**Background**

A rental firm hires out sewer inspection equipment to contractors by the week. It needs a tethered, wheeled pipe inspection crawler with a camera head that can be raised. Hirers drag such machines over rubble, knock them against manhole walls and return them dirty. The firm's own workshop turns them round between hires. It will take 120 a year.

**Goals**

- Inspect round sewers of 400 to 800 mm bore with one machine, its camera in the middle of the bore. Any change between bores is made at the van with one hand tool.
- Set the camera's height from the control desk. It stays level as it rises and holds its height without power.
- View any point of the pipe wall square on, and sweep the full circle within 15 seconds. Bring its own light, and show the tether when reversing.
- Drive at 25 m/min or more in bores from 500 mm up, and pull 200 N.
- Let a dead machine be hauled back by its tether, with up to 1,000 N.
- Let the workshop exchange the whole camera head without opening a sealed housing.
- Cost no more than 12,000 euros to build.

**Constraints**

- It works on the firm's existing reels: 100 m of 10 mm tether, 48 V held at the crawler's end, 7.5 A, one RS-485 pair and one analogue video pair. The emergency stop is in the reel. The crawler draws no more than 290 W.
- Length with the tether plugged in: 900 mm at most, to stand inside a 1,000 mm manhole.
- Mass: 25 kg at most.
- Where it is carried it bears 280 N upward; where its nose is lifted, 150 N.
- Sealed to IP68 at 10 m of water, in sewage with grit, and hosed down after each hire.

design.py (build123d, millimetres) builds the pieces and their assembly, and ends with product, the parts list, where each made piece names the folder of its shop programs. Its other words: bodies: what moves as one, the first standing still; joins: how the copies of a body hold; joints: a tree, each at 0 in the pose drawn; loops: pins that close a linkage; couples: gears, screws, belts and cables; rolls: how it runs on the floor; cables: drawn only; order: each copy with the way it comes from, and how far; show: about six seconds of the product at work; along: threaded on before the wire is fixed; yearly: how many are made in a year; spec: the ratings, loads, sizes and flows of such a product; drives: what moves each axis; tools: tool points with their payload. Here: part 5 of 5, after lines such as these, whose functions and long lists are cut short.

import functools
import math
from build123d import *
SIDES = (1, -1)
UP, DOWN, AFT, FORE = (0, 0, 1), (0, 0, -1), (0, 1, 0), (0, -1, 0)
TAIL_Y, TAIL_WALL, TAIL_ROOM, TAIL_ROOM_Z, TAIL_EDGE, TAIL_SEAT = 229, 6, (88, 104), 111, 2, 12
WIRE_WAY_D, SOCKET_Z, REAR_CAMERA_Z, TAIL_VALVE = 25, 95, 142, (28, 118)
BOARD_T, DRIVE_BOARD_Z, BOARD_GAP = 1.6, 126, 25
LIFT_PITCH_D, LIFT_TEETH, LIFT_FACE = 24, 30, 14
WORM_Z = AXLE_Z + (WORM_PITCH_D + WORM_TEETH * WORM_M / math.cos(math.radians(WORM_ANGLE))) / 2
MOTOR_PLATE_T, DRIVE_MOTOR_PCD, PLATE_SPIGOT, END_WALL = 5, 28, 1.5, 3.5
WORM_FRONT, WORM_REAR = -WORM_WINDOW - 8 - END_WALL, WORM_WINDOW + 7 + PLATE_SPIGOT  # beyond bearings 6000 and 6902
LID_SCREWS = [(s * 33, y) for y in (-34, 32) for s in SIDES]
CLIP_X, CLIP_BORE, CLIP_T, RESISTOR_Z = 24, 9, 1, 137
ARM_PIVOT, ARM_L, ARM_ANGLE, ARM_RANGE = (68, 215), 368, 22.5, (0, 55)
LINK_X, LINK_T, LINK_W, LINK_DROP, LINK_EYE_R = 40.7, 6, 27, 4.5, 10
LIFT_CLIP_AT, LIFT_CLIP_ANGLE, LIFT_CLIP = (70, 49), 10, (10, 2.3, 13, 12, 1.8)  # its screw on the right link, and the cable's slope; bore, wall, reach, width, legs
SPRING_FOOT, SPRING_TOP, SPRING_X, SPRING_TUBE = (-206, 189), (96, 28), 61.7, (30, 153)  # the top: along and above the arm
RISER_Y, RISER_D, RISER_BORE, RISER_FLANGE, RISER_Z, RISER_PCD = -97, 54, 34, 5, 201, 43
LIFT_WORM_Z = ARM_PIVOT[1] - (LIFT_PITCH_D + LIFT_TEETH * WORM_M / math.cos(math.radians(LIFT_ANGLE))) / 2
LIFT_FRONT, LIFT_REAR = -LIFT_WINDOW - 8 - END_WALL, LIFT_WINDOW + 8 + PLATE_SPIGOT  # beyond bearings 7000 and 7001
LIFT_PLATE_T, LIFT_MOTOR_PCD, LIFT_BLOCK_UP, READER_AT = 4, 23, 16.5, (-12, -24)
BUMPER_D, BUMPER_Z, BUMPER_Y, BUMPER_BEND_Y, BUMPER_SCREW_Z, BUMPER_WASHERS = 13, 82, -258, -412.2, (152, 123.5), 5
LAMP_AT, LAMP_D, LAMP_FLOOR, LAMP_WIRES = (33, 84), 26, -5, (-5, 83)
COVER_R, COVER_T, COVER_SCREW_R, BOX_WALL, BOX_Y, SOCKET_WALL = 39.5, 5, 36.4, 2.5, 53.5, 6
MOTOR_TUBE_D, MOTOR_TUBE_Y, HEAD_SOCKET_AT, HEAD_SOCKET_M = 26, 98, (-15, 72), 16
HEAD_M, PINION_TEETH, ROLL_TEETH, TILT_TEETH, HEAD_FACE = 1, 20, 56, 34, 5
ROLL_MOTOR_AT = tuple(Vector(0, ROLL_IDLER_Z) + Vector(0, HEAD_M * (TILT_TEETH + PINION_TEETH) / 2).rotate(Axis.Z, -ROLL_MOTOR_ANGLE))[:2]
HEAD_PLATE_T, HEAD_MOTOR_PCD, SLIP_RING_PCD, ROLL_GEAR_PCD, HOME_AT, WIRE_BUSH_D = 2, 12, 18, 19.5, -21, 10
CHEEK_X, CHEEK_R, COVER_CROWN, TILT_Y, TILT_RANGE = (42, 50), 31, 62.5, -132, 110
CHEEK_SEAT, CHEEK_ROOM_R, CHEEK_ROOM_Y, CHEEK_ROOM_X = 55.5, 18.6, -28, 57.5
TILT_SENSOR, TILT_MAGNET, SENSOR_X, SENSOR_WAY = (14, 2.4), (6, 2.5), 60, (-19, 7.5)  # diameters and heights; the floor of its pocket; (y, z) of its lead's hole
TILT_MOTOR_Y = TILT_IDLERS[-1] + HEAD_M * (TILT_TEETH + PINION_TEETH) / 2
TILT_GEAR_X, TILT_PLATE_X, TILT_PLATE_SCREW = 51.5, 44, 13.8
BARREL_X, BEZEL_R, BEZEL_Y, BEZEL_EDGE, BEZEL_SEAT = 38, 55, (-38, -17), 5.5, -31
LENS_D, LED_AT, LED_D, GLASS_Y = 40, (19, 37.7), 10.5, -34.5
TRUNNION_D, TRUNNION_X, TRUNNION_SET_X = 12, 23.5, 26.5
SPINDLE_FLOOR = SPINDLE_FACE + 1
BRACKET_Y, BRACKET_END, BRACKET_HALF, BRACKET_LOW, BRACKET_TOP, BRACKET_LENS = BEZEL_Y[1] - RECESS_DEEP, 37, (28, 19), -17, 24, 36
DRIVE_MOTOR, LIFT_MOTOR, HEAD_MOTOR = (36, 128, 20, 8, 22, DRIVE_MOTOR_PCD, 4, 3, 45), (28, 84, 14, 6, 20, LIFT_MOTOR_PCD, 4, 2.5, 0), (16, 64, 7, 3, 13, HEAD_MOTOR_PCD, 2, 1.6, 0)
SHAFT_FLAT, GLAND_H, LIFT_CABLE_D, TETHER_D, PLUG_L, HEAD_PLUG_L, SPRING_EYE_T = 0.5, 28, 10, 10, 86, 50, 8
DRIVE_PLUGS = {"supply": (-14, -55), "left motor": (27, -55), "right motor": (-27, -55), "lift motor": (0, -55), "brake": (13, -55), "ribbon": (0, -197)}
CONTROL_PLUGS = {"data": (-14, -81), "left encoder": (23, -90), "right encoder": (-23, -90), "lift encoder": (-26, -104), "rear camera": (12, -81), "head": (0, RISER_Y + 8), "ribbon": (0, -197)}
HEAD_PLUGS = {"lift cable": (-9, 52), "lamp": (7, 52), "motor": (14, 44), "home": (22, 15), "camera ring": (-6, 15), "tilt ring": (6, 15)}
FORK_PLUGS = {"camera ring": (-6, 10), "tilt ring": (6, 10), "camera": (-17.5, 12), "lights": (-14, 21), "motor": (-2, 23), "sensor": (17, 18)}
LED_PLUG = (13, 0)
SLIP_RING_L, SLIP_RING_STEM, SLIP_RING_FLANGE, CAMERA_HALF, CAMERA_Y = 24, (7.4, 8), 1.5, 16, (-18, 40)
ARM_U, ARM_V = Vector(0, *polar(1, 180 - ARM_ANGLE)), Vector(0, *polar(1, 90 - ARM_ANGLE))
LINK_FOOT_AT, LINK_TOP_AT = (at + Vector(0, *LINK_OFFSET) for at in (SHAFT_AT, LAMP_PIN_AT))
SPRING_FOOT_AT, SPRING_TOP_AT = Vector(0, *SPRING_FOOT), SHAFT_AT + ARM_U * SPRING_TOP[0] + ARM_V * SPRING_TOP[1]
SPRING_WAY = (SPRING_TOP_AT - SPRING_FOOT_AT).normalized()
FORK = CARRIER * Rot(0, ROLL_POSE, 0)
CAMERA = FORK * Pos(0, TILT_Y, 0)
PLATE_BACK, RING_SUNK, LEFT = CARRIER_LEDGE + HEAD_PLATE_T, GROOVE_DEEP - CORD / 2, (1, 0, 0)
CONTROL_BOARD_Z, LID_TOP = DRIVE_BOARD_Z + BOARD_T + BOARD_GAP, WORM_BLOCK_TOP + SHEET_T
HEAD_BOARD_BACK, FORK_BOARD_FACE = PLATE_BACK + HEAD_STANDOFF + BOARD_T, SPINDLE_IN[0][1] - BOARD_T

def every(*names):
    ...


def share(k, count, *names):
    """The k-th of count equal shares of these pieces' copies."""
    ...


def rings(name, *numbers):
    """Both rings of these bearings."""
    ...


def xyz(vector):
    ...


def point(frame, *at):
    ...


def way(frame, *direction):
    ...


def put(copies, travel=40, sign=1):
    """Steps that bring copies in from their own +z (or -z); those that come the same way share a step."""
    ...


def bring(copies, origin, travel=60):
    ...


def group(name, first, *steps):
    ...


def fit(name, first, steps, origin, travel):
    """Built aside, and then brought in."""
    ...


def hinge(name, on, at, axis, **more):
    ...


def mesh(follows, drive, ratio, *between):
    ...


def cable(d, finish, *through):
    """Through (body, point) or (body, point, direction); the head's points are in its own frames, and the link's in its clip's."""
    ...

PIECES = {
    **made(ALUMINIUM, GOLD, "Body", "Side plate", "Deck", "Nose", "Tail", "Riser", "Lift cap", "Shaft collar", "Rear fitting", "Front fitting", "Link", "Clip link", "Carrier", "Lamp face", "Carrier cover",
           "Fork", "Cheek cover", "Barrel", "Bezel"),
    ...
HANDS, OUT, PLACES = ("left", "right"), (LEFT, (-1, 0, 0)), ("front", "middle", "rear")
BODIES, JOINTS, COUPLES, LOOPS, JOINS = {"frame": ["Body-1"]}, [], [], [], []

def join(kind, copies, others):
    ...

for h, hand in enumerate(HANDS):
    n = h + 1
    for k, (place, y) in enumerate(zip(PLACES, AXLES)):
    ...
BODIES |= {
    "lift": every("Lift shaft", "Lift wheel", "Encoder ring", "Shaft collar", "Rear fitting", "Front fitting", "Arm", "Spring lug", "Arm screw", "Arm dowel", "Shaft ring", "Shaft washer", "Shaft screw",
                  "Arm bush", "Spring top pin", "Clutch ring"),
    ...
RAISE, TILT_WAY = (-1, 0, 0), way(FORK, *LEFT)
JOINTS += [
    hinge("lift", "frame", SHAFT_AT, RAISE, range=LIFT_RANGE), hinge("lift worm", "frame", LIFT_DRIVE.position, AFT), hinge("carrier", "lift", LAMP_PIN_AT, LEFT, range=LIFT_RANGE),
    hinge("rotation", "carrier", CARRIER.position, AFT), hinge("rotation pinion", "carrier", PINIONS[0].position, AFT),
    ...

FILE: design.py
COUPLES += [
    mesh("lift worm", "lift", LIFT_TEETH, "Lift worm-1", "Lift wheel-1"), mesh("rotation idler", "rotation", -ROLL_TEETH / TILT_TEETH, "Roll idler-1", "Roll gear-1"),
    mesh("rotation pinion", "rotation idler", -TILT_TEETH / PINION_TEETH, "Pinion-1", "Roll idler-1"),
    mesh("front tilt idler", "tilt", -1, "Tilt idler-1", "Tilt gear-1"), mesh("rear tilt idler", "front tilt idler", -1, "Tilt idler-2", "Tilt idler-1"),
    mesh("tilt pinion", "rear tilt idler", -TILT_TEETH / PINION_TEETH, "Pinion-2", "Tilt idler-2"),
]
SPRING_L = (SPRING_TOP_AT - SPRING_FOOT_AT).length
LINKS = every("Link"), every("Clip link", "Lift clip", "Lift clip screw", "Tie screw")
for h, hand in enumerate(HANDS):
    link, spring = Vector(SIDES[h] * (LINK_X + LINK_T / 2), 0, 0), Vector(SIDES[h] * SPRING_X, 0, 0)
    BODIES |= {f"{hand} link": LINKS[h] + share(h, 2, "Link bush"), f"{hand} gas spring": share(h, 2, "Gas spring tube", "Gas spring eye"), f"{hand} rod": share(h, 2, "Gas spring rod")}
    JOINTS += [hinge(f"{hand} link", "frame", LINK_FOOT_AT + link, RAISE), hinge(f"{hand} gas spring", "frame", SPRING_FOOT_AT + spring, LEFT),
               {**hinge(f"{hand} rod", f"{hand} gas spring", SPRING_TOP_AT + spring, SPRING_WAY, range=[round(183 - SPRING_L), round(273 - SPRING_L)]), "type": "slide"}]
    LOOPS += [{"between": [f"{hand} link", "carrier"], "at": xyz(LINK_TOP_AT + link), "axis": LEFT}, {"between": [f"{hand} rod", "lift"], "at": xyz(SPRING_TOP_AT + spring), "axis": LEFT}]
    join("press", share(h, 2, "Link bush"), LINKS[h][:1])

for kind, name, other in [
    ("overmould", "Small tyre", "Small rim"), ("overmould", "Large tyre", "Large rim"), ("weld", "Spring lug", "Arm"),
    ("press", "Clutch ring", "Lift wheel"), ("press", "Clutch ring", "Lift shaft"), ("press", "Tilt stop pin", "Fork"), ("press", "Inner axle bearing outer ring", "Body"),
    ("press", "Idler pin", "Body"), ("press", "Idler bush", "Idler"), ("press", "Worm block dowel", "Body"), ("press", "Worm bearing inner ring", "Worm"), ("press", "Worm end bearing inner ring", "Worm"),
    ("press", "Lift bush", "Lift cap"), ("press", "Lift worm bearing inner ring", "Lift worm"), ("press", "Lift end bearing inner ring", "Lift worm"), ("glue", "Encoder ring", "Lift shaft"),
    ("press", "Arm bush", "Front fitting"), ("press", "Roll seal", "Carrier"), ("press", "Roll idler pin", "Carrier"), ("press", "Tilt idler pin", "Fork"), ("press", "Tilt seal", "Fork"),
    ("press", "Tilt bearing outer ring", "Fork"), ("glue", "Shaft collar", "Lift shaft"), ("glue", "Home magnet", "Roll gear"), ("glue", "Magnet holder", "Tilt gear"), ("glue", "Lamp reflector", "Lamp board"),
    ("glue", "Tilt magnet", "Magnet holder"), ("press", "Wire bush", "Roll plate"), ("press", "Window ring", "Bezel"),
]:
    join(kind, every(name), every(other))
for kind, name, other in [("weld", "Rail lug", "Rail bar"), ("press", "Lift seal", "Lift cap"), ("press", "Arm dowel", "Arm")]:
    for h in range(2):
        join(kind, share(h, 2, name), share(h, 2, other))
join("glue", every("Link axle", "Tilt sensor"), ["Deck-1", "Carrier-1", "Cheek cover-1"])
join("glue", every("LED reflector"), 2 * every("LED board"))


def worm_unit(name, worm, n, *bearings):
    """A worm, with its bearings pressed on by their inner rings, slides into its block."""
    return fit(name, [f"{worm}-{n}"], [put(rings(bearing, n), 15, sign) for bearing, sign in zip(bearings, SIDES)], AFT, 90)


FORK_OUT = [way(FORK, *out) for out in OUT]
ORDER = [{"put": ["Body-1"]}, *put(rings("Inner axle bearing"), 70), *put(every("Idler pin", "Worm block dowel"), 60)]
for h, (hand, out) in enumerate(zip(HANDS, OUT)):
    n = h + 1
    ORDER += bring([f"Worm wheel-{n}"], UP, 120)
    for k, place in enumerate(PLACES):
        axle, keys = BODIES[f"{hand} {place} axle"][0], [f"Gear key-{3 * h + k + 1}", *([f"Wheel key-{n}"] if k == 1 else [])]
        ORDER += fit(f"{hand} {place} axle", [axle], [put(keys, 10)], out, 70)
    ORDER += put([f"Wheel set screw-{n}"], 80) + put(share(h, 2, "Axle gear"), 90)
    for k in (2 * h + 1, 2 * h + 2):
        ORDER += fit(f"idler {k}", [f"Idler-{k}"], [put([f"Idler bush-{k}"], 15)], out, 90)
    ORDER += put([f"Side O-ring-{n}"], 80)
    ORDER += fit(f"{hand} side", [f"Side plate-{n}"], [put(share(h, 2, "Axle seal"), 25), put(rings("Axle bearing", *range(3 * h + 1, 3 * h + 4)), 20, -1)], out, 80)
ORDER += put(every("Side screw"))
ORDER += fit("wheel drive", ["Worm block-1"], [
    *[worm_unit(f"{hand} worm", "Worm", n, "Worm bearing", "Worm end bearing") for n, hand in enumerate(HANDS, 1)],
    fit("drive motors", ["Motor plate-1"], [put(every("Drive motor", "Drive motor shaft"), 30, -1), put(every("Drive motor screw"), 30), put(every("Motor key")[:2], 10)], AFT, 30),
    put(every("Motor plate screw"), 150), put(["Brake resistor-1"], 15), put(["Resistor screw-1"], 15)], UP, 70)
ORDER += [step for name in ("Worm block screw", "Worm lid", "Cable clip", "Lid screw", "Short standoff", "Drive board", "Long standoff", "Control board", "Board screw") for step in put(every(name), 80)]
ORDER += fit("tail", ["Tail-1"], [put(["Tail O-ring-1"], 10), put(every("Tether socket", "Rear camera") + ["Fill valve-1"]), put(["Rear camera nut-1"], 20)], AFT, 30) + put(every("Tail screw")) + put(["Deck O-ring-1"], 10)
ORDER += fit("deck", ["Deck-1"], [
    group("lift wheel", ["Lift wheel-1"], put(["Clutch ring-1"], 20, -1)), [{"put": ["@lift wheel"], "path": [[-2, 0, 0], [0, 0, -80]]}],
    fit("lift shaft", ["Lift shaft-1"], [put(["Encoder ring-1"], 80, -1)], OUT[1], 160),
    *[fit(f"lift cap {n}", [f"Lift cap-{n}"], [put([f"Lift bush-{n}"], 15), *[bring([seal], out, 20) for seal in share(n - 1, 2, "Lift seal")], put([f"Cap O-ring-{n}"], 15, -1)], out, 80)
      for n, out in enumerate(OUT, 1)],
    put(every("Cap screw"), 60), put(every("Shaft collar"), 50), put(["Link axle-1"], 90), put(every("Link spacer"), 25),
    fit("lift drive", ["Lift block-1"], [
        put(["Lift shim-1"], 60), worm_unit("lift worm", "Lift worm", 1, "Lift worm bearing", "Lift end bearing"),
        fit("lift motor", ["Lift motor plate-1"], [put(every("Lift motor", "Lift motor shaft"), 30, -1), put(every("Lift motor screw"), 30), put(["Motor key-3"], 10)], AFT, 30),
        put(every("Lift plate screw"), 100), put(["Encoder reader-1"], 20), put(["Reader screw-1"], 30)], DOWN, 70),
    put(every("Lift block screw"), 30)], UP, 40)
# The lift cable is pinned on the bench, through gland and riser, and plugged in through the deck's hole before the riser is screwed down
ORDER += put(every("Deck screw"), 80) + fit("riser", ["Riser-1"], [put(["Riser O-ring-1"], 10, -1), put(["Gland-1"], 20)], UP, 20) + put(every("Riser screw"), 60)
ORDER += bring(["Nose-1"], FORE) + put(every("Nose screw", "Nose stay screw"), 70) + put(every("Spacer"), 20)
ORDER += group("rail", ["Rail-1"], bring(every("Rail bar"), FORE), put(every("Rail lug", "Rail block"), 20), put(every("Rail rod screw"), 30))
ORDER += [{"put": ["@rail"], "path": [[0, 0, 3], [0, 360, 0]]}] + put(every("Rail screw", "Rail block screw"))
# The washers are threaded onto each bracket's two screws, which carry them to the nose; the bow comes last, and springs to the stacks' tolerance
for h, (hand, out) in enumerate(zip(HANDS, OUT)):
    washers = [put(share(k, BUMPER_WASHERS, "Bumper washer")[h::2], 30, -1) for k in reversed(range(BUMPER_WASHERS))]
    ORDER += fit(f"{hand} bumper bracket", [f"Bumper bracket-{h + 1}"], [put(every("Bumper screw")[h::2]), *washers], out, 30)
ORDER += bring(["Bumper-1"], FORE, 70) + put(every("Bumper rod screw"), 30) + put(every("Bumper nut"), 15)
for h, (hand, out) in enumerate(zip(HANDS, OUT)):
    n = h + 1
    ORDER += bring(share(h, 2, "Gas spring eye", "Gas spring tube", "Gas spring rod"), out, 40) + put([f"Spring foot pin-{n}", f"Shaft ring-{n}"])
    ORDER += fit(f"{hand} arm", [f"Arm-{n}"], [bring([f"Spring lug-{n}"], OUT[1 - h], 20), put(share(h, 2, "Rear fitting", "Front fitting"), 20, -1), put(share(h, 2, "Arm dowel"), 20),
                                               put(share(h, 2, "Arm screw"), 20), put([f"Arm bush-{n}"], 15)], out, 30)
ORDER += put(every("Shaft washer", "Spring top pin"), 20) + put(every("Shaft screw"), 20)


def head_drive(k, plate):
    """A head motor on its plate, with its pinion."""
    return [{"put": [plate]}], [put(share(k, 2, "Head motor", "Head motor shaft"), 20, -1), put(share(k, 2, "Head motor screw"), 20), put(share(k, 2, "Pinion"), 20, 2 * k - 1), put(share(k, 2, "Pinion set screw"), 10)]


CAMERA_STEPS = [
    put(every("Lens window O-ring", "LED window O-ring"), 20), put(every("Lens window", "LED window"), 20), put(["Window ring-1"], 20),
    *[fit(f"lights {k + 1}", [board], [put(every("LED reflector")[k::2], 10)], AFT, 20) for k, board in enumerate(every("LED board"))], put(every("LED board screw"), 15),
    fit("zoom camera", ["Camera bracket-1"], [bring(["Zoom camera-1"], AFT, 80), put(every("Camera screw"), 10)], AFT, 30), put(every("Bracket screw"), 90)]
# The leads of camera, lights, tilt motor and tilt sensor are plugged into the fork board just before the spindle is screwed in
FORK_STEPS = [
    put(every("Tilt seal")[::2], 20, -1), put(every("Tilt seal")[1::2], 15), put(rings("Tilt bearing"), 15), put(every("Tilt idler pin", "Tilt stop pin"), 15),
    fit("barrel", ["Barrel-1"], [put(["Fill valve-2"], 80)], FORE, 110),
    *[fit(name.lower(), [f"{name}-1"], [put([f"Trunnion O-ring-{n}"], 15, -1)], out, 40) for n, (name, out) in enumerate(zip(("Tilt gear", "Trunnion"), FORK_OUT), 1)],
    put(["Magnet holder-1"], 10), put(["Tilt magnet-1"], 10), put(every("Trunnion set screw"), 30), put(["Bezel O-ring-1"], 20), fit("bezel", ["Bezel-1"], CAMERA_STEPS, FORE, 100), put(every("Bezel screw"), 30),
    fit("tilt drive", ["Tilt plate-1"], head_drive(1, "Tilt plate-1")[1], FORK_OUT[0], 80), put(every("Tilt plate screw"), 20), put(["Tilt idler-1"], 15), put(["Tilt idler-2"], 15),
    put(every("Cheek O-ring"), 15), fit("gear cover", ["Cheek cover-1"], [put(["Tilt sensor-1"], 15)], FORK_OUT[0], 20), bring(["Cheek cover-2"], FORK_OUT[1], 20), put(every("Cheek screw"), 20),
    fit("spindle", ["Spindle-1"], [put(["Spindle O-ring-1"], 15, -1), put(every("Slip ring", "Slip ring rotor"), 45), put(every("Slip ring screw"), 20), put(["Fork board-1"], 15),
                                   put(every("Fork board screw"), 15)], AFT, 20), put(every("Spindle screw"), 40), put(["Sleeve O-ring-1"], 20), put(["Seal sleeve-1"], 25)]
ORDER += fit("head", ["Carrier-1"], [
    put(["Link axle-2"], 100), put(every("Roll seal"), 30), put(rings("Roll bearing"), 30), put(["Retainer-1"], 30), put(every("Retainer screw"), 30), put(["Roll idler pin-1"], 20, -1),
    put(["Lamp board-1"], 30), put(every("Lamp board screw", "Lamp reflector", "Lamp O-ring"), 30),
    fit("lamp face", ["Lamp face-1"], [put(every("Lamp window O-ring"), 10), put(every("Lamp window"), 10)], FORE, 20), put(every("Lamp screw"), 20),
    fit("fork", ["Fork-1"], FORK_STEPS, FORE, 50), fit("roll gear", ["Roll gear-1"], [put(["Home magnet-1"], 10)], AFT, 30), put(every("Roll gear screw"), 30), put(["Roll idler-1"], 20),
    fit("roll drive", ["Roll plate-1"], [*head_drive(0, "Roll plate-1")[1], put(["Home switch-1"], 20)], AFT, 40),
    put(every("Head standoff", "Wire bush"), 20), put(["Head board-1"], 70, -1), put(every("Head board screw"), 20), put(["Carrier O-ring-1"], 70, -1),
    fit("carrier cover", ["Carrier cover-1"], [put(["Head socket-1"], 15)], AFT, 70), put(every("Cover screw"))], FORE, 130)
ORDER += put(every("Arm pin"), 30) + put(["Head plug-1"], 15)
for h, (hand, out) in enumerate(zip(HANDS, OUT)):
    ORDER += group(f"{hand} link", LINKS[h][:1], put(share(h, 2, "Link bush"), 10), *[put([copy], 15) for copy in LINKS[h][1:]])
    ORDER += [{"put": [f"@{hand} link"], "path": [[7.4 * SIDES[h], 0, 0], xyz(ARM_V * 70)]}]
ORDER += put(every("Link washer"), 10) + put(every("Link screw"), 15) + put(every("Wheel hub", "End hub"), 50)
for k in range(6):
    ORDER += fit(f"small wheel {k + 1}", [f"Small rim-{k + 1}"], [put([f"Small tyre-{k + 1}"], 30)], OUT[k // 3], 60)
ORDER += put(every("Rim screw", "Small wheel washer", "Extension")) + put(every("Small wheel screw"))
for k in range(4):
    ORDER += fit(f"large wheel {k + 1}", [f"Large rim-{k + 1}"], [put([f"Large tyre-{k + 1}"], 45)], OUT[k // 2], 30)
ORDER += put(every("Large wheel washer")) + put(every("Large wheel screw"), 70) + put(["Tether plug-1"], 20)

DRIVE_TOP, CONTROL_TOP, MOTOR_END = DRIVE_BOARD_Z + BOARD_T, CONTROL_BOARD_Z + BOARD_T, WORM_REAR + MOTOR_PLATE_T + DRIVE_MOTOR[1]
LANE, CLIP_Z, CHEEK_WIRE_X = (32.7, 170), LID_TOP + CLIP_T + CLIP_BORE / 2, -55.5  # a bundle runs along each wall, over the motor and beside the lift's block
IN_BUNDLE = {"low": (0, -2.2), "high": (0, 2.2), "outer": (3, 0), "inner": (-3, 0)}
RIBBON_LOOP = [(0, -5, UP), (4, -1, AFT), (63, -4, AFT), (67, 0, UP), (63, 4, FORE), (4, 1, FORE), (0, 5, UP)]  # aft of the sockets, and above the middle of the boards' gap
GLAND_RISE = [(0, 9, 27), (11, 42, 54), (2, 72, 74), (0, 100, 74)]  # from the gland's mouth
GLAND_BIGHT, PLUG_BIGHT = [(27, 0, -58), (19, -31, -53), (5, -45, -30), (-8, -35, -4)], [(-21, 50, 5), (-2, 125, -8), (21, 149, -28)]  # from the clip's screw
CLIP_AXIS = (-LIFT_CLIP[2], LIFT_CLIP[0] / 2 + LIFT_CLIP[1])
LIFT_MOTOR_END, ROLL_MOTOR_END = ARM_PIVOT[0] + LIFT_REAR + LIFT_PLATE_T + LIFT_MOTOR[1], PLATE_BACK + HEAD_MOTOR[1]


def lane(s, place):
    dx, dz = IN_BUNDLE[place]
    return [("frame", (s * (LANE[0] + dx), y, LANE[1] + dz), FORE) for y in (160, 36)]


def harness(d, finish, start, s, place, plug, top):
    """From its start in the tail, along a wall, over the worms' lid, through a clip, and down to a plug."""
    dx, dz = IN_BUNDLE[place]
    clip = [("frame", (s * (CLIP_X + dx), LID_SCREWS[0][1] + dy, CLIP_Z + dz), FORE) for dy in (5, -4)]
    return cable(d, finish, *[("frame", *at) for at in start], *lane(s, place), *clip, ("frame", (*plug, top), DOWN))


def in_carrier(d, finish, *through, plug):
    """From a unit, through the cover's box, to the head board's back."""
    return cable(d, finish, *[("carrier", *at) for at in through], ("carrier", (HEAD_PLUGS[plug][0], HEAD_BOARD_BACK, HEAD_PLUGS[plug][1]), FORE))


def from_fork_board(d, finish, plug, *through):
    return cable(d, finish, ("rotation", (FORK_PLUGS[plug][0], FORK_BOARD_FACE, FORK_PLUGS[plug][1]), FORE), *[at if isinstance(at[0], str) else ("rotation", *at) for at in through])


def to_barrel(dz):
    """Through the fork's wall, under the cheek cover, where its bight takes up the tilt, and in through the hollow trunnion."""
    return [((-31, CHEEK_ROOM_Y, 2 * dz), OUT[1]), ((-45, CHEEK_ROOM_Y, 2 * dz), OUT[1]), ((CHEEK_WIRE_X, CHEEK_ROOM_Y - 12, 2 * dz), FORE), ((CHEEK_WIRE_X, -80, 10 + 2 * dz), FORE),
            ((CHEEK_WIRE_X, TILT_Y + 8, dz), FORE), ((-47.5, TILT_Y, dz), LEFT), ("tilt", (-TRUNNION_X - 1.5, 0, dz), LEFT)]


CABLES = [
    cable(TETHER_D, "orange plastic", ("frame", (0, TAIL_Y + PLUG_L, SOCKET_Z), AFT), ("frame", (0, 480, 70)), ("frame", (10, 640, 50)), ("frame", (90, 700, 48)), ("frame", (220, 720, TETHER_D / 2), LEFT)),
    harness(4, "red plastic", [((-3, TAIL_Y - 16, SOCKET_Z), FORE), ((-8, 199, 120), UP), ((-22, 197, 160),)], -1, "high", DRIVE_PLUGS["supply"], DRIVE_TOP),
    harness(2.5, "blue plastic", [((3, TAIL_Y - 16, SOCKET_Z), FORE), ((0, 192, 122), UP), ((-14, 186, 158),)], -1, "inner", CONTROL_PLUGS["data"], CONTROL_TOP),
    harness(2.5, "yellow plastic", [((0, TAIL_Y - 22, REAR_CAMERA_Z), FORE), ((14, 193, 157),)], 1, "inner", CONTROL_PLUGS["rear camera"], CONTROL_TOP),
    *[harness(4, "black plastic", [((s * 22, MOTOR_END, WORM_Z - 8), AFT), ((s * 27, MOTOR_END + 16, 151), UP)], s, "low", DRIVE_PLUGS[f"{hand} motor"], DRIVE_TOP) for s, hand in zip(SIDES, HANDS)],
    *[harness(2.5, "grey plastic", [((s * 31, MOTOR_END, WORM_Z), AFT), ((s * 34.5, MOTOR_END + 12, 156), UP)], s, "outer", CONTROL_PLUGS[f"{hand} encoder"], CONTROL_TOP) for s, hand in zip(SIDES, HANDS)],
    cable(2, "red plastic", ("frame", (0, WORM_FRONT - 2.5, RESISTOR_Z + 15), UP), ("frame", (7, WORM_FRONT - 8, RESISTOR_Z + 21.5)), ("frame", (*DRIVE_PLUGS["brake"], RESISTOR_Z + 15), DOWN),
          ("frame", (*DRIVE_PLUGS["brake"], DRIVE_TOP), DOWN)),
    # The deck's two leads have a loop each, so that the deck lifts clear while they are plugged in
    cable(3, "black plastic", ("frame", (6, LIFT_MOTOR_END, LIFT_WORM_Z - 8), AFT), ("frame", (19, LIFT_MOTOR_END + 12, 173), LEFT), *lane(1, "high"), ("frame", (14, 22, 167), OUT[1]),
          ("frame", (-12, 20, 164)), ("frame", (-17, 6, 164)), ("frame", (-2, -2, 164), LEFT), ("frame", (8, -16, 164), FORE), ("frame", (DRIVE_PLUGS["lift motor"][0], -42, 164), FORE),
          ("frame", (*DRIVE_PLUGS["lift motor"], DRIVE_TOP), DOWN)),
    cable(2, "grey plastic", ("frame", (READER_AT[0], ARM_PIVOT[0] + READER_AT[1] + 4.5, 216), FORE), ("frame", (-10, 10, 226)), ("frame", (8, -24, 215), DOWN), ("frame", (10, 4, 196), AFT),
          ("frame", (-4, 16, 184), DOWN), ("frame", (-10, -14, 174), FORE), ("frame", (-10, -66, 168), FORE), ("frame", (-24, -96, 167)), ("frame", (*CONTROL_PLUGS["lift encoder"], CONTROL_TOP), DOWN)),
    # The ribbon is 160 long: it is plugged in with the control board held above the hull, and then folds aft between the boards
    cable(1, "grey plastic", ("frame", (*DRIVE_PLUGS["ribbon"], DRIVE_TOP), UP),
          *[("frame", (0, DRIVE_PLUGS["ribbon"][1] + dy, DRIVE_TOP + BOARD_GAP / 2 + dz), to) for dy, dz, to in RIBBON_LOOP], ("frame", (*CONTROL_PLUGS["ribbon"], CONTROL_BOARD_Z), UP)),

    # The lift cable: its cores make a service loop of 100 under the riser
    cable(3.5, "black plastic", ("frame", (*CONTROL_PLUGS["head"], CONTROL_TOP), UP), ("frame", (13, RISER_Y + 3, 168.5)), ("frame", (23, RISER_Y - 20, 168.5), FORE), ("frame", (11, RISER_Y - 38, 168.5), OUT[1]),
          ("frame", (0, RISER_Y - 16, 168.5), AFT), ("frame", (0, RISER_Y, 183), UP), ("frame", (0, RISER_Y, RISER_Z - 7), UP)),
    # Outside, the right link's clip parts it into two bights: 310 from the gland, in a loop over the case, and 245 to the plug. Neither bends tighter than 3.5 diameters over the lift's range
    cable(LIFT_CABLE_D, "black rubber", ("frame", (0, RISER_Y, RISER_Z - 7), UP), ("frame", (0, RISER_Y, RISER_Z + GLAND_H), UP),
          *[("frame", (dx, RISER_Y + dy, RISER_Z + GLAND_H + dz)) for dx, dy, dz in GLAND_RISE], *[("right link", at) for at in GLAND_BIGHT],
          *[("right link", (CLIP_AXIS[0], -s * LIFT_CLIP[3] / 2, CLIP_AXIS[1]), AFT) for s in SIDES], *[("right link", at) for at in PLUG_BIGHT],
          ("carrier", (HEAD_SOCKET_AT[0], BOX_Y + HEAD_PLUG_L, HEAD_SOCKET_AT[1]), FORE)),
    # The head socket's pigtail has a loop in the carrier, so that it is plugged in before the cover is shut
    cable(2.5, "black plastic", ("carrier", (HEAD_SOCKET_AT[0], BOX_Y - 8, HEAD_SOCKET_AT[1]), FORE), ("carrier", (-21, 30, 71), FORE), ("carrier", (-13.5, 10, 70), LEFT), ("carrier", (-6, 28, 70), AFT),
          ("carrier", (HEAD_PLUGS["lift cable"][0], HEAD_BOARD_BACK + 2.5, 60), DOWN), ("carrier", (HEAD_PLUGS["lift cable"][0], HEAD_BOARD_BACK + 1.2, HEAD_PLUGS["lift cable"][1]), DOWN)),
    in_carrier(1.5, "red plastic", ((LAMP_WIRES[0], LAMP_FLOOR, LAMP_WIRES[1]), AFT), ((LAMP_WIRES[0], 32, LAMP_WIRES[1]), AFT), ((-2, 43, 73), DOWN), ((1, 45.5, 59),), plug="lamp"),
    in_carrier(1.8, "black plastic", ((ROLL_MOTOR_AT[0], ROLL_MOTOR_END - 8, ROLL_MOTOR_AT[1] - 8), (0, -3, -1)), ((ROLL_MOTOR_AT[0], 76, ROLL_MOTOR_AT[1] - 9.3), FORE),
               ((ROLL_MOTOR_AT[0], 53, ROLL_MOTOR_AT[1] - 9.3), FORE), ((13, 46.5, 52), DOWN), plug="motor"),
    in_carrier(1.5, "grey plastic", ((0, PLATE_BACK + 12, HOME_AT), AFT), ((5, 48, HOME_AT + 3),), ((19, 48, 3), UP), plug="home"),
    *[in_carrier(1.8, "grey plastic", ((s * 1.2, SPINDLE_FLOOR + SLIP_RING_L + SLIP_RING_STEM[1], 0), AFT), ((s * 1.2, 40, 0), AFT), ((s * 3.5, 48.5, 7.5), UP), plug=plug)
      for s, plug in zip(SIDES, ("tilt ring", "camera ring"))],
    *[from_fork_board(1.8, "grey plastic", plug, ((s * 3.7, -25, 5), DOWN), ((s * 1.2, -17, 0), AFT), ((s * 1.2, SPINDLE_FLOOR - SLIP_RING_FLANGE, 0), AFT))
      for s, plug in zip(SIDES, ("tilt ring", "camera ring"))],
    from_fork_board(1.8, "black plastic", "motor", ((-10, -33, 21),), ((-24, -38, 13),), ((-28, TILT_MOTOR_Y, 5), DOWN), ((TILT_PLATE_X - HEAD_MOTOR[1], TILT_MOTOR_Y, -2), LEFT)),
    from_fork_board(1.2, "grey plastic", "sensor", ((22, -25, 14),), ((32, *SENSOR_WAY), LEFT), ((52, *SENSOR_WAY), LEFT), ((SENSOR_X - 1.2, SENSOR_WAY[0] - 8, SENSOR_WAY[1]), FORE),
                    ((SENSOR_X - 1.2, TILT_Y + 8, SENSOR_WAY[1]), FORE), ((SENSOR_X - 1.2, TILT_Y + 2, 6.5), (0, -3, -1))),
    # The camera's loom (video pair, 12 V, ground, and the serial line for zoom and focus) turns aft in the barrel's side room, to the socket on the camera's back;
    # the lights' pair turns forward and forks to the two LED boards
    from_fork_board(2, "grey plastic", "camera", *to_barrel(-1.1), ("tilt", (-CAMERA_HALF - 2, 8, -1), AFT), ("tilt", (-CAMERA_HALF - 2, CAMERA_Y[1] + 4, -1), AFT),
                    ("tilt", (-10, CAMERA_Y[1] + 13, -1), LEFT), ("tilt", (-2, CAMERA_Y[1], -1), FORE)),
    from_fork_board(1.5, "red plastic", "lights", ((-21, -25, 15),), *to_barrel(1.1), ("tilt", (-CAMERA_HALF - 3, -3, 7), UP), ("tilt", (-CAMERA_HALF - 3, -8, 18), UP), ("tilt", (-8, -12, 28), LEFT),
                    ("tilt", (7, -13, 35),), ("tilt", (LED_PLUG[0], BRACKET_Y + BOARD_T, LED_AT[1]), FORE)),
    cable(1.5, "red plastic", ("tilt", (-CAMERA_HALF - 3, -3, 7), FORE), ("tilt", (-CAMERA_HALF - 5, -10, -2), DOWN), ("tilt", (-CAMERA_HALF - 6, -13, -26), DOWN), ("tilt", (-10, -13.5, -35), LEFT),
          ("tilt", (6, -13.5, -LED_AT[1]), LEFT), ("tilt", (LED_PLUG[0], BRACKET_Y + BOARD_T, -LED_AT[1]), FORE)),
]

product = {
    "name": "Pipe inspection crawler", "yearly": 120, "pieces": PIECES, "bodies": BODIES, "joins": JOINS, "joints": JOINTS, "loops": LOOPS, "couples": COUPLES,
    "rolls": {"along": FORE, "wheels": [[f"{hand} {place} axle", f"Large tyre-{2 * h + k + 1}"] for h, hand in enumerate(HANDS) for k, place in enumerate(PLACES[::2])], "driven_by": "left front axle"},
    "drives": [
        *[{"joint": f"{hand} middle axle", "by": share(h, 2, "Drive motor", "Drive motor shaft"), "rated": 12, "peak": 20, "speed": 288} for h, hand in enumerate(HANDS)],
        {"joint": "lift", "by": every("Lift motor", "Lift motor shaft"), "rated": 21, "peak": 28, "speed": 5, "brake": True},
        {"joint": "rotation", "by": share(0, 2, "Head motor", "Head motor shaft"), "rated": 0.9, "peak": 1.2, "speed": 34},
        {"joint": "tilt", "by": share(1, 2, "Head motor", "Head motor shaft"), "rated": 0.5, "peak": 0.7, "speed": 56}],
    "tools": [{"on": "Bezel-1", "at": point(CAMERA, 0, BEZEL_Y[0], 0), "payload_kg": 0}],  # the camera is its own payload
    # Supply, from the reel, whose emergency stop cuts it: 48 V, 7.5 A, by the tether, plug and socket to the drive board. The tether has two cores of 1.5 mm2 each way,
    # 1.2 ohm in 100 m, which the reel makes up for by raising its volts to 56; a pair for the isolated RS-485, with its own ground.
    # 48 V: a fused bridge for each wheel motor (2.5 A, 4 A peak; black cables) and for the lift motor (0.5 A), and the brake resistor, which holds the rail at 60 V.
    #   The lift's brake is its self-locking worm. The wheels have none but their motors, which relays on the drive board short when power fails; their worms run backwards, so that the reel can tow a dead crawler.
    # 12 V, 2 A, from the drive board, by the ribbon: control board, rear camera and, by the lift cable, the head board with its two bridges
    #   for the rotation motor and, through slip ring and fork board, the tilt motor (0.3 A each), and the zoom camera (0.3 A), which the head board zooms and focuses by a serial line.
    # 7.5 V, 2 A, from the drive board, fused and switched on the head board: the lamp (0.75 A) and, by slip ring and fork board, two LED boards (0.4 A each).
    # 5 V and 3.3 V, on the control board: wheel encoders, lift encoder, inclinometer and the hull's pressure sensor.
    # 5 V, on the head board: head encoders, home switch, tilt sensor and the head's pressure sensor.
    "cables": CABLES,
    "order": ORDER,
    "show": [{"move": {"lift": -20}, "seconds": 1}, {"light": True, "move": {"left middle axle": 180, "right middle axle": 180}, "seconds": 1.5}, {"move": {"lift": 30}, "seconds": 1.5}, {"move": {"tilt": -85}, "seconds": 1},
             {"move": {"rotation": 360}, "seconds": 2, "steady": True}, {"move": {"tilt": 40, "lift": 0, "left middle axle": 0, "right middle axle": 0}, "seconds": 1.5}],
    "spec": {"grams": 25000, "volts": 48, "watts": 290, "ip": 68,
             "loads": [{"on": "Tether plug-1", "newtons": 1000, "way": AFT}, {"on": "Rail-1", "newtons": 280, "way": UP}, {"on": "Bumper-1", "newtons": 150, "way": UP}]},  # towed, carried, and lifted by the nose
}
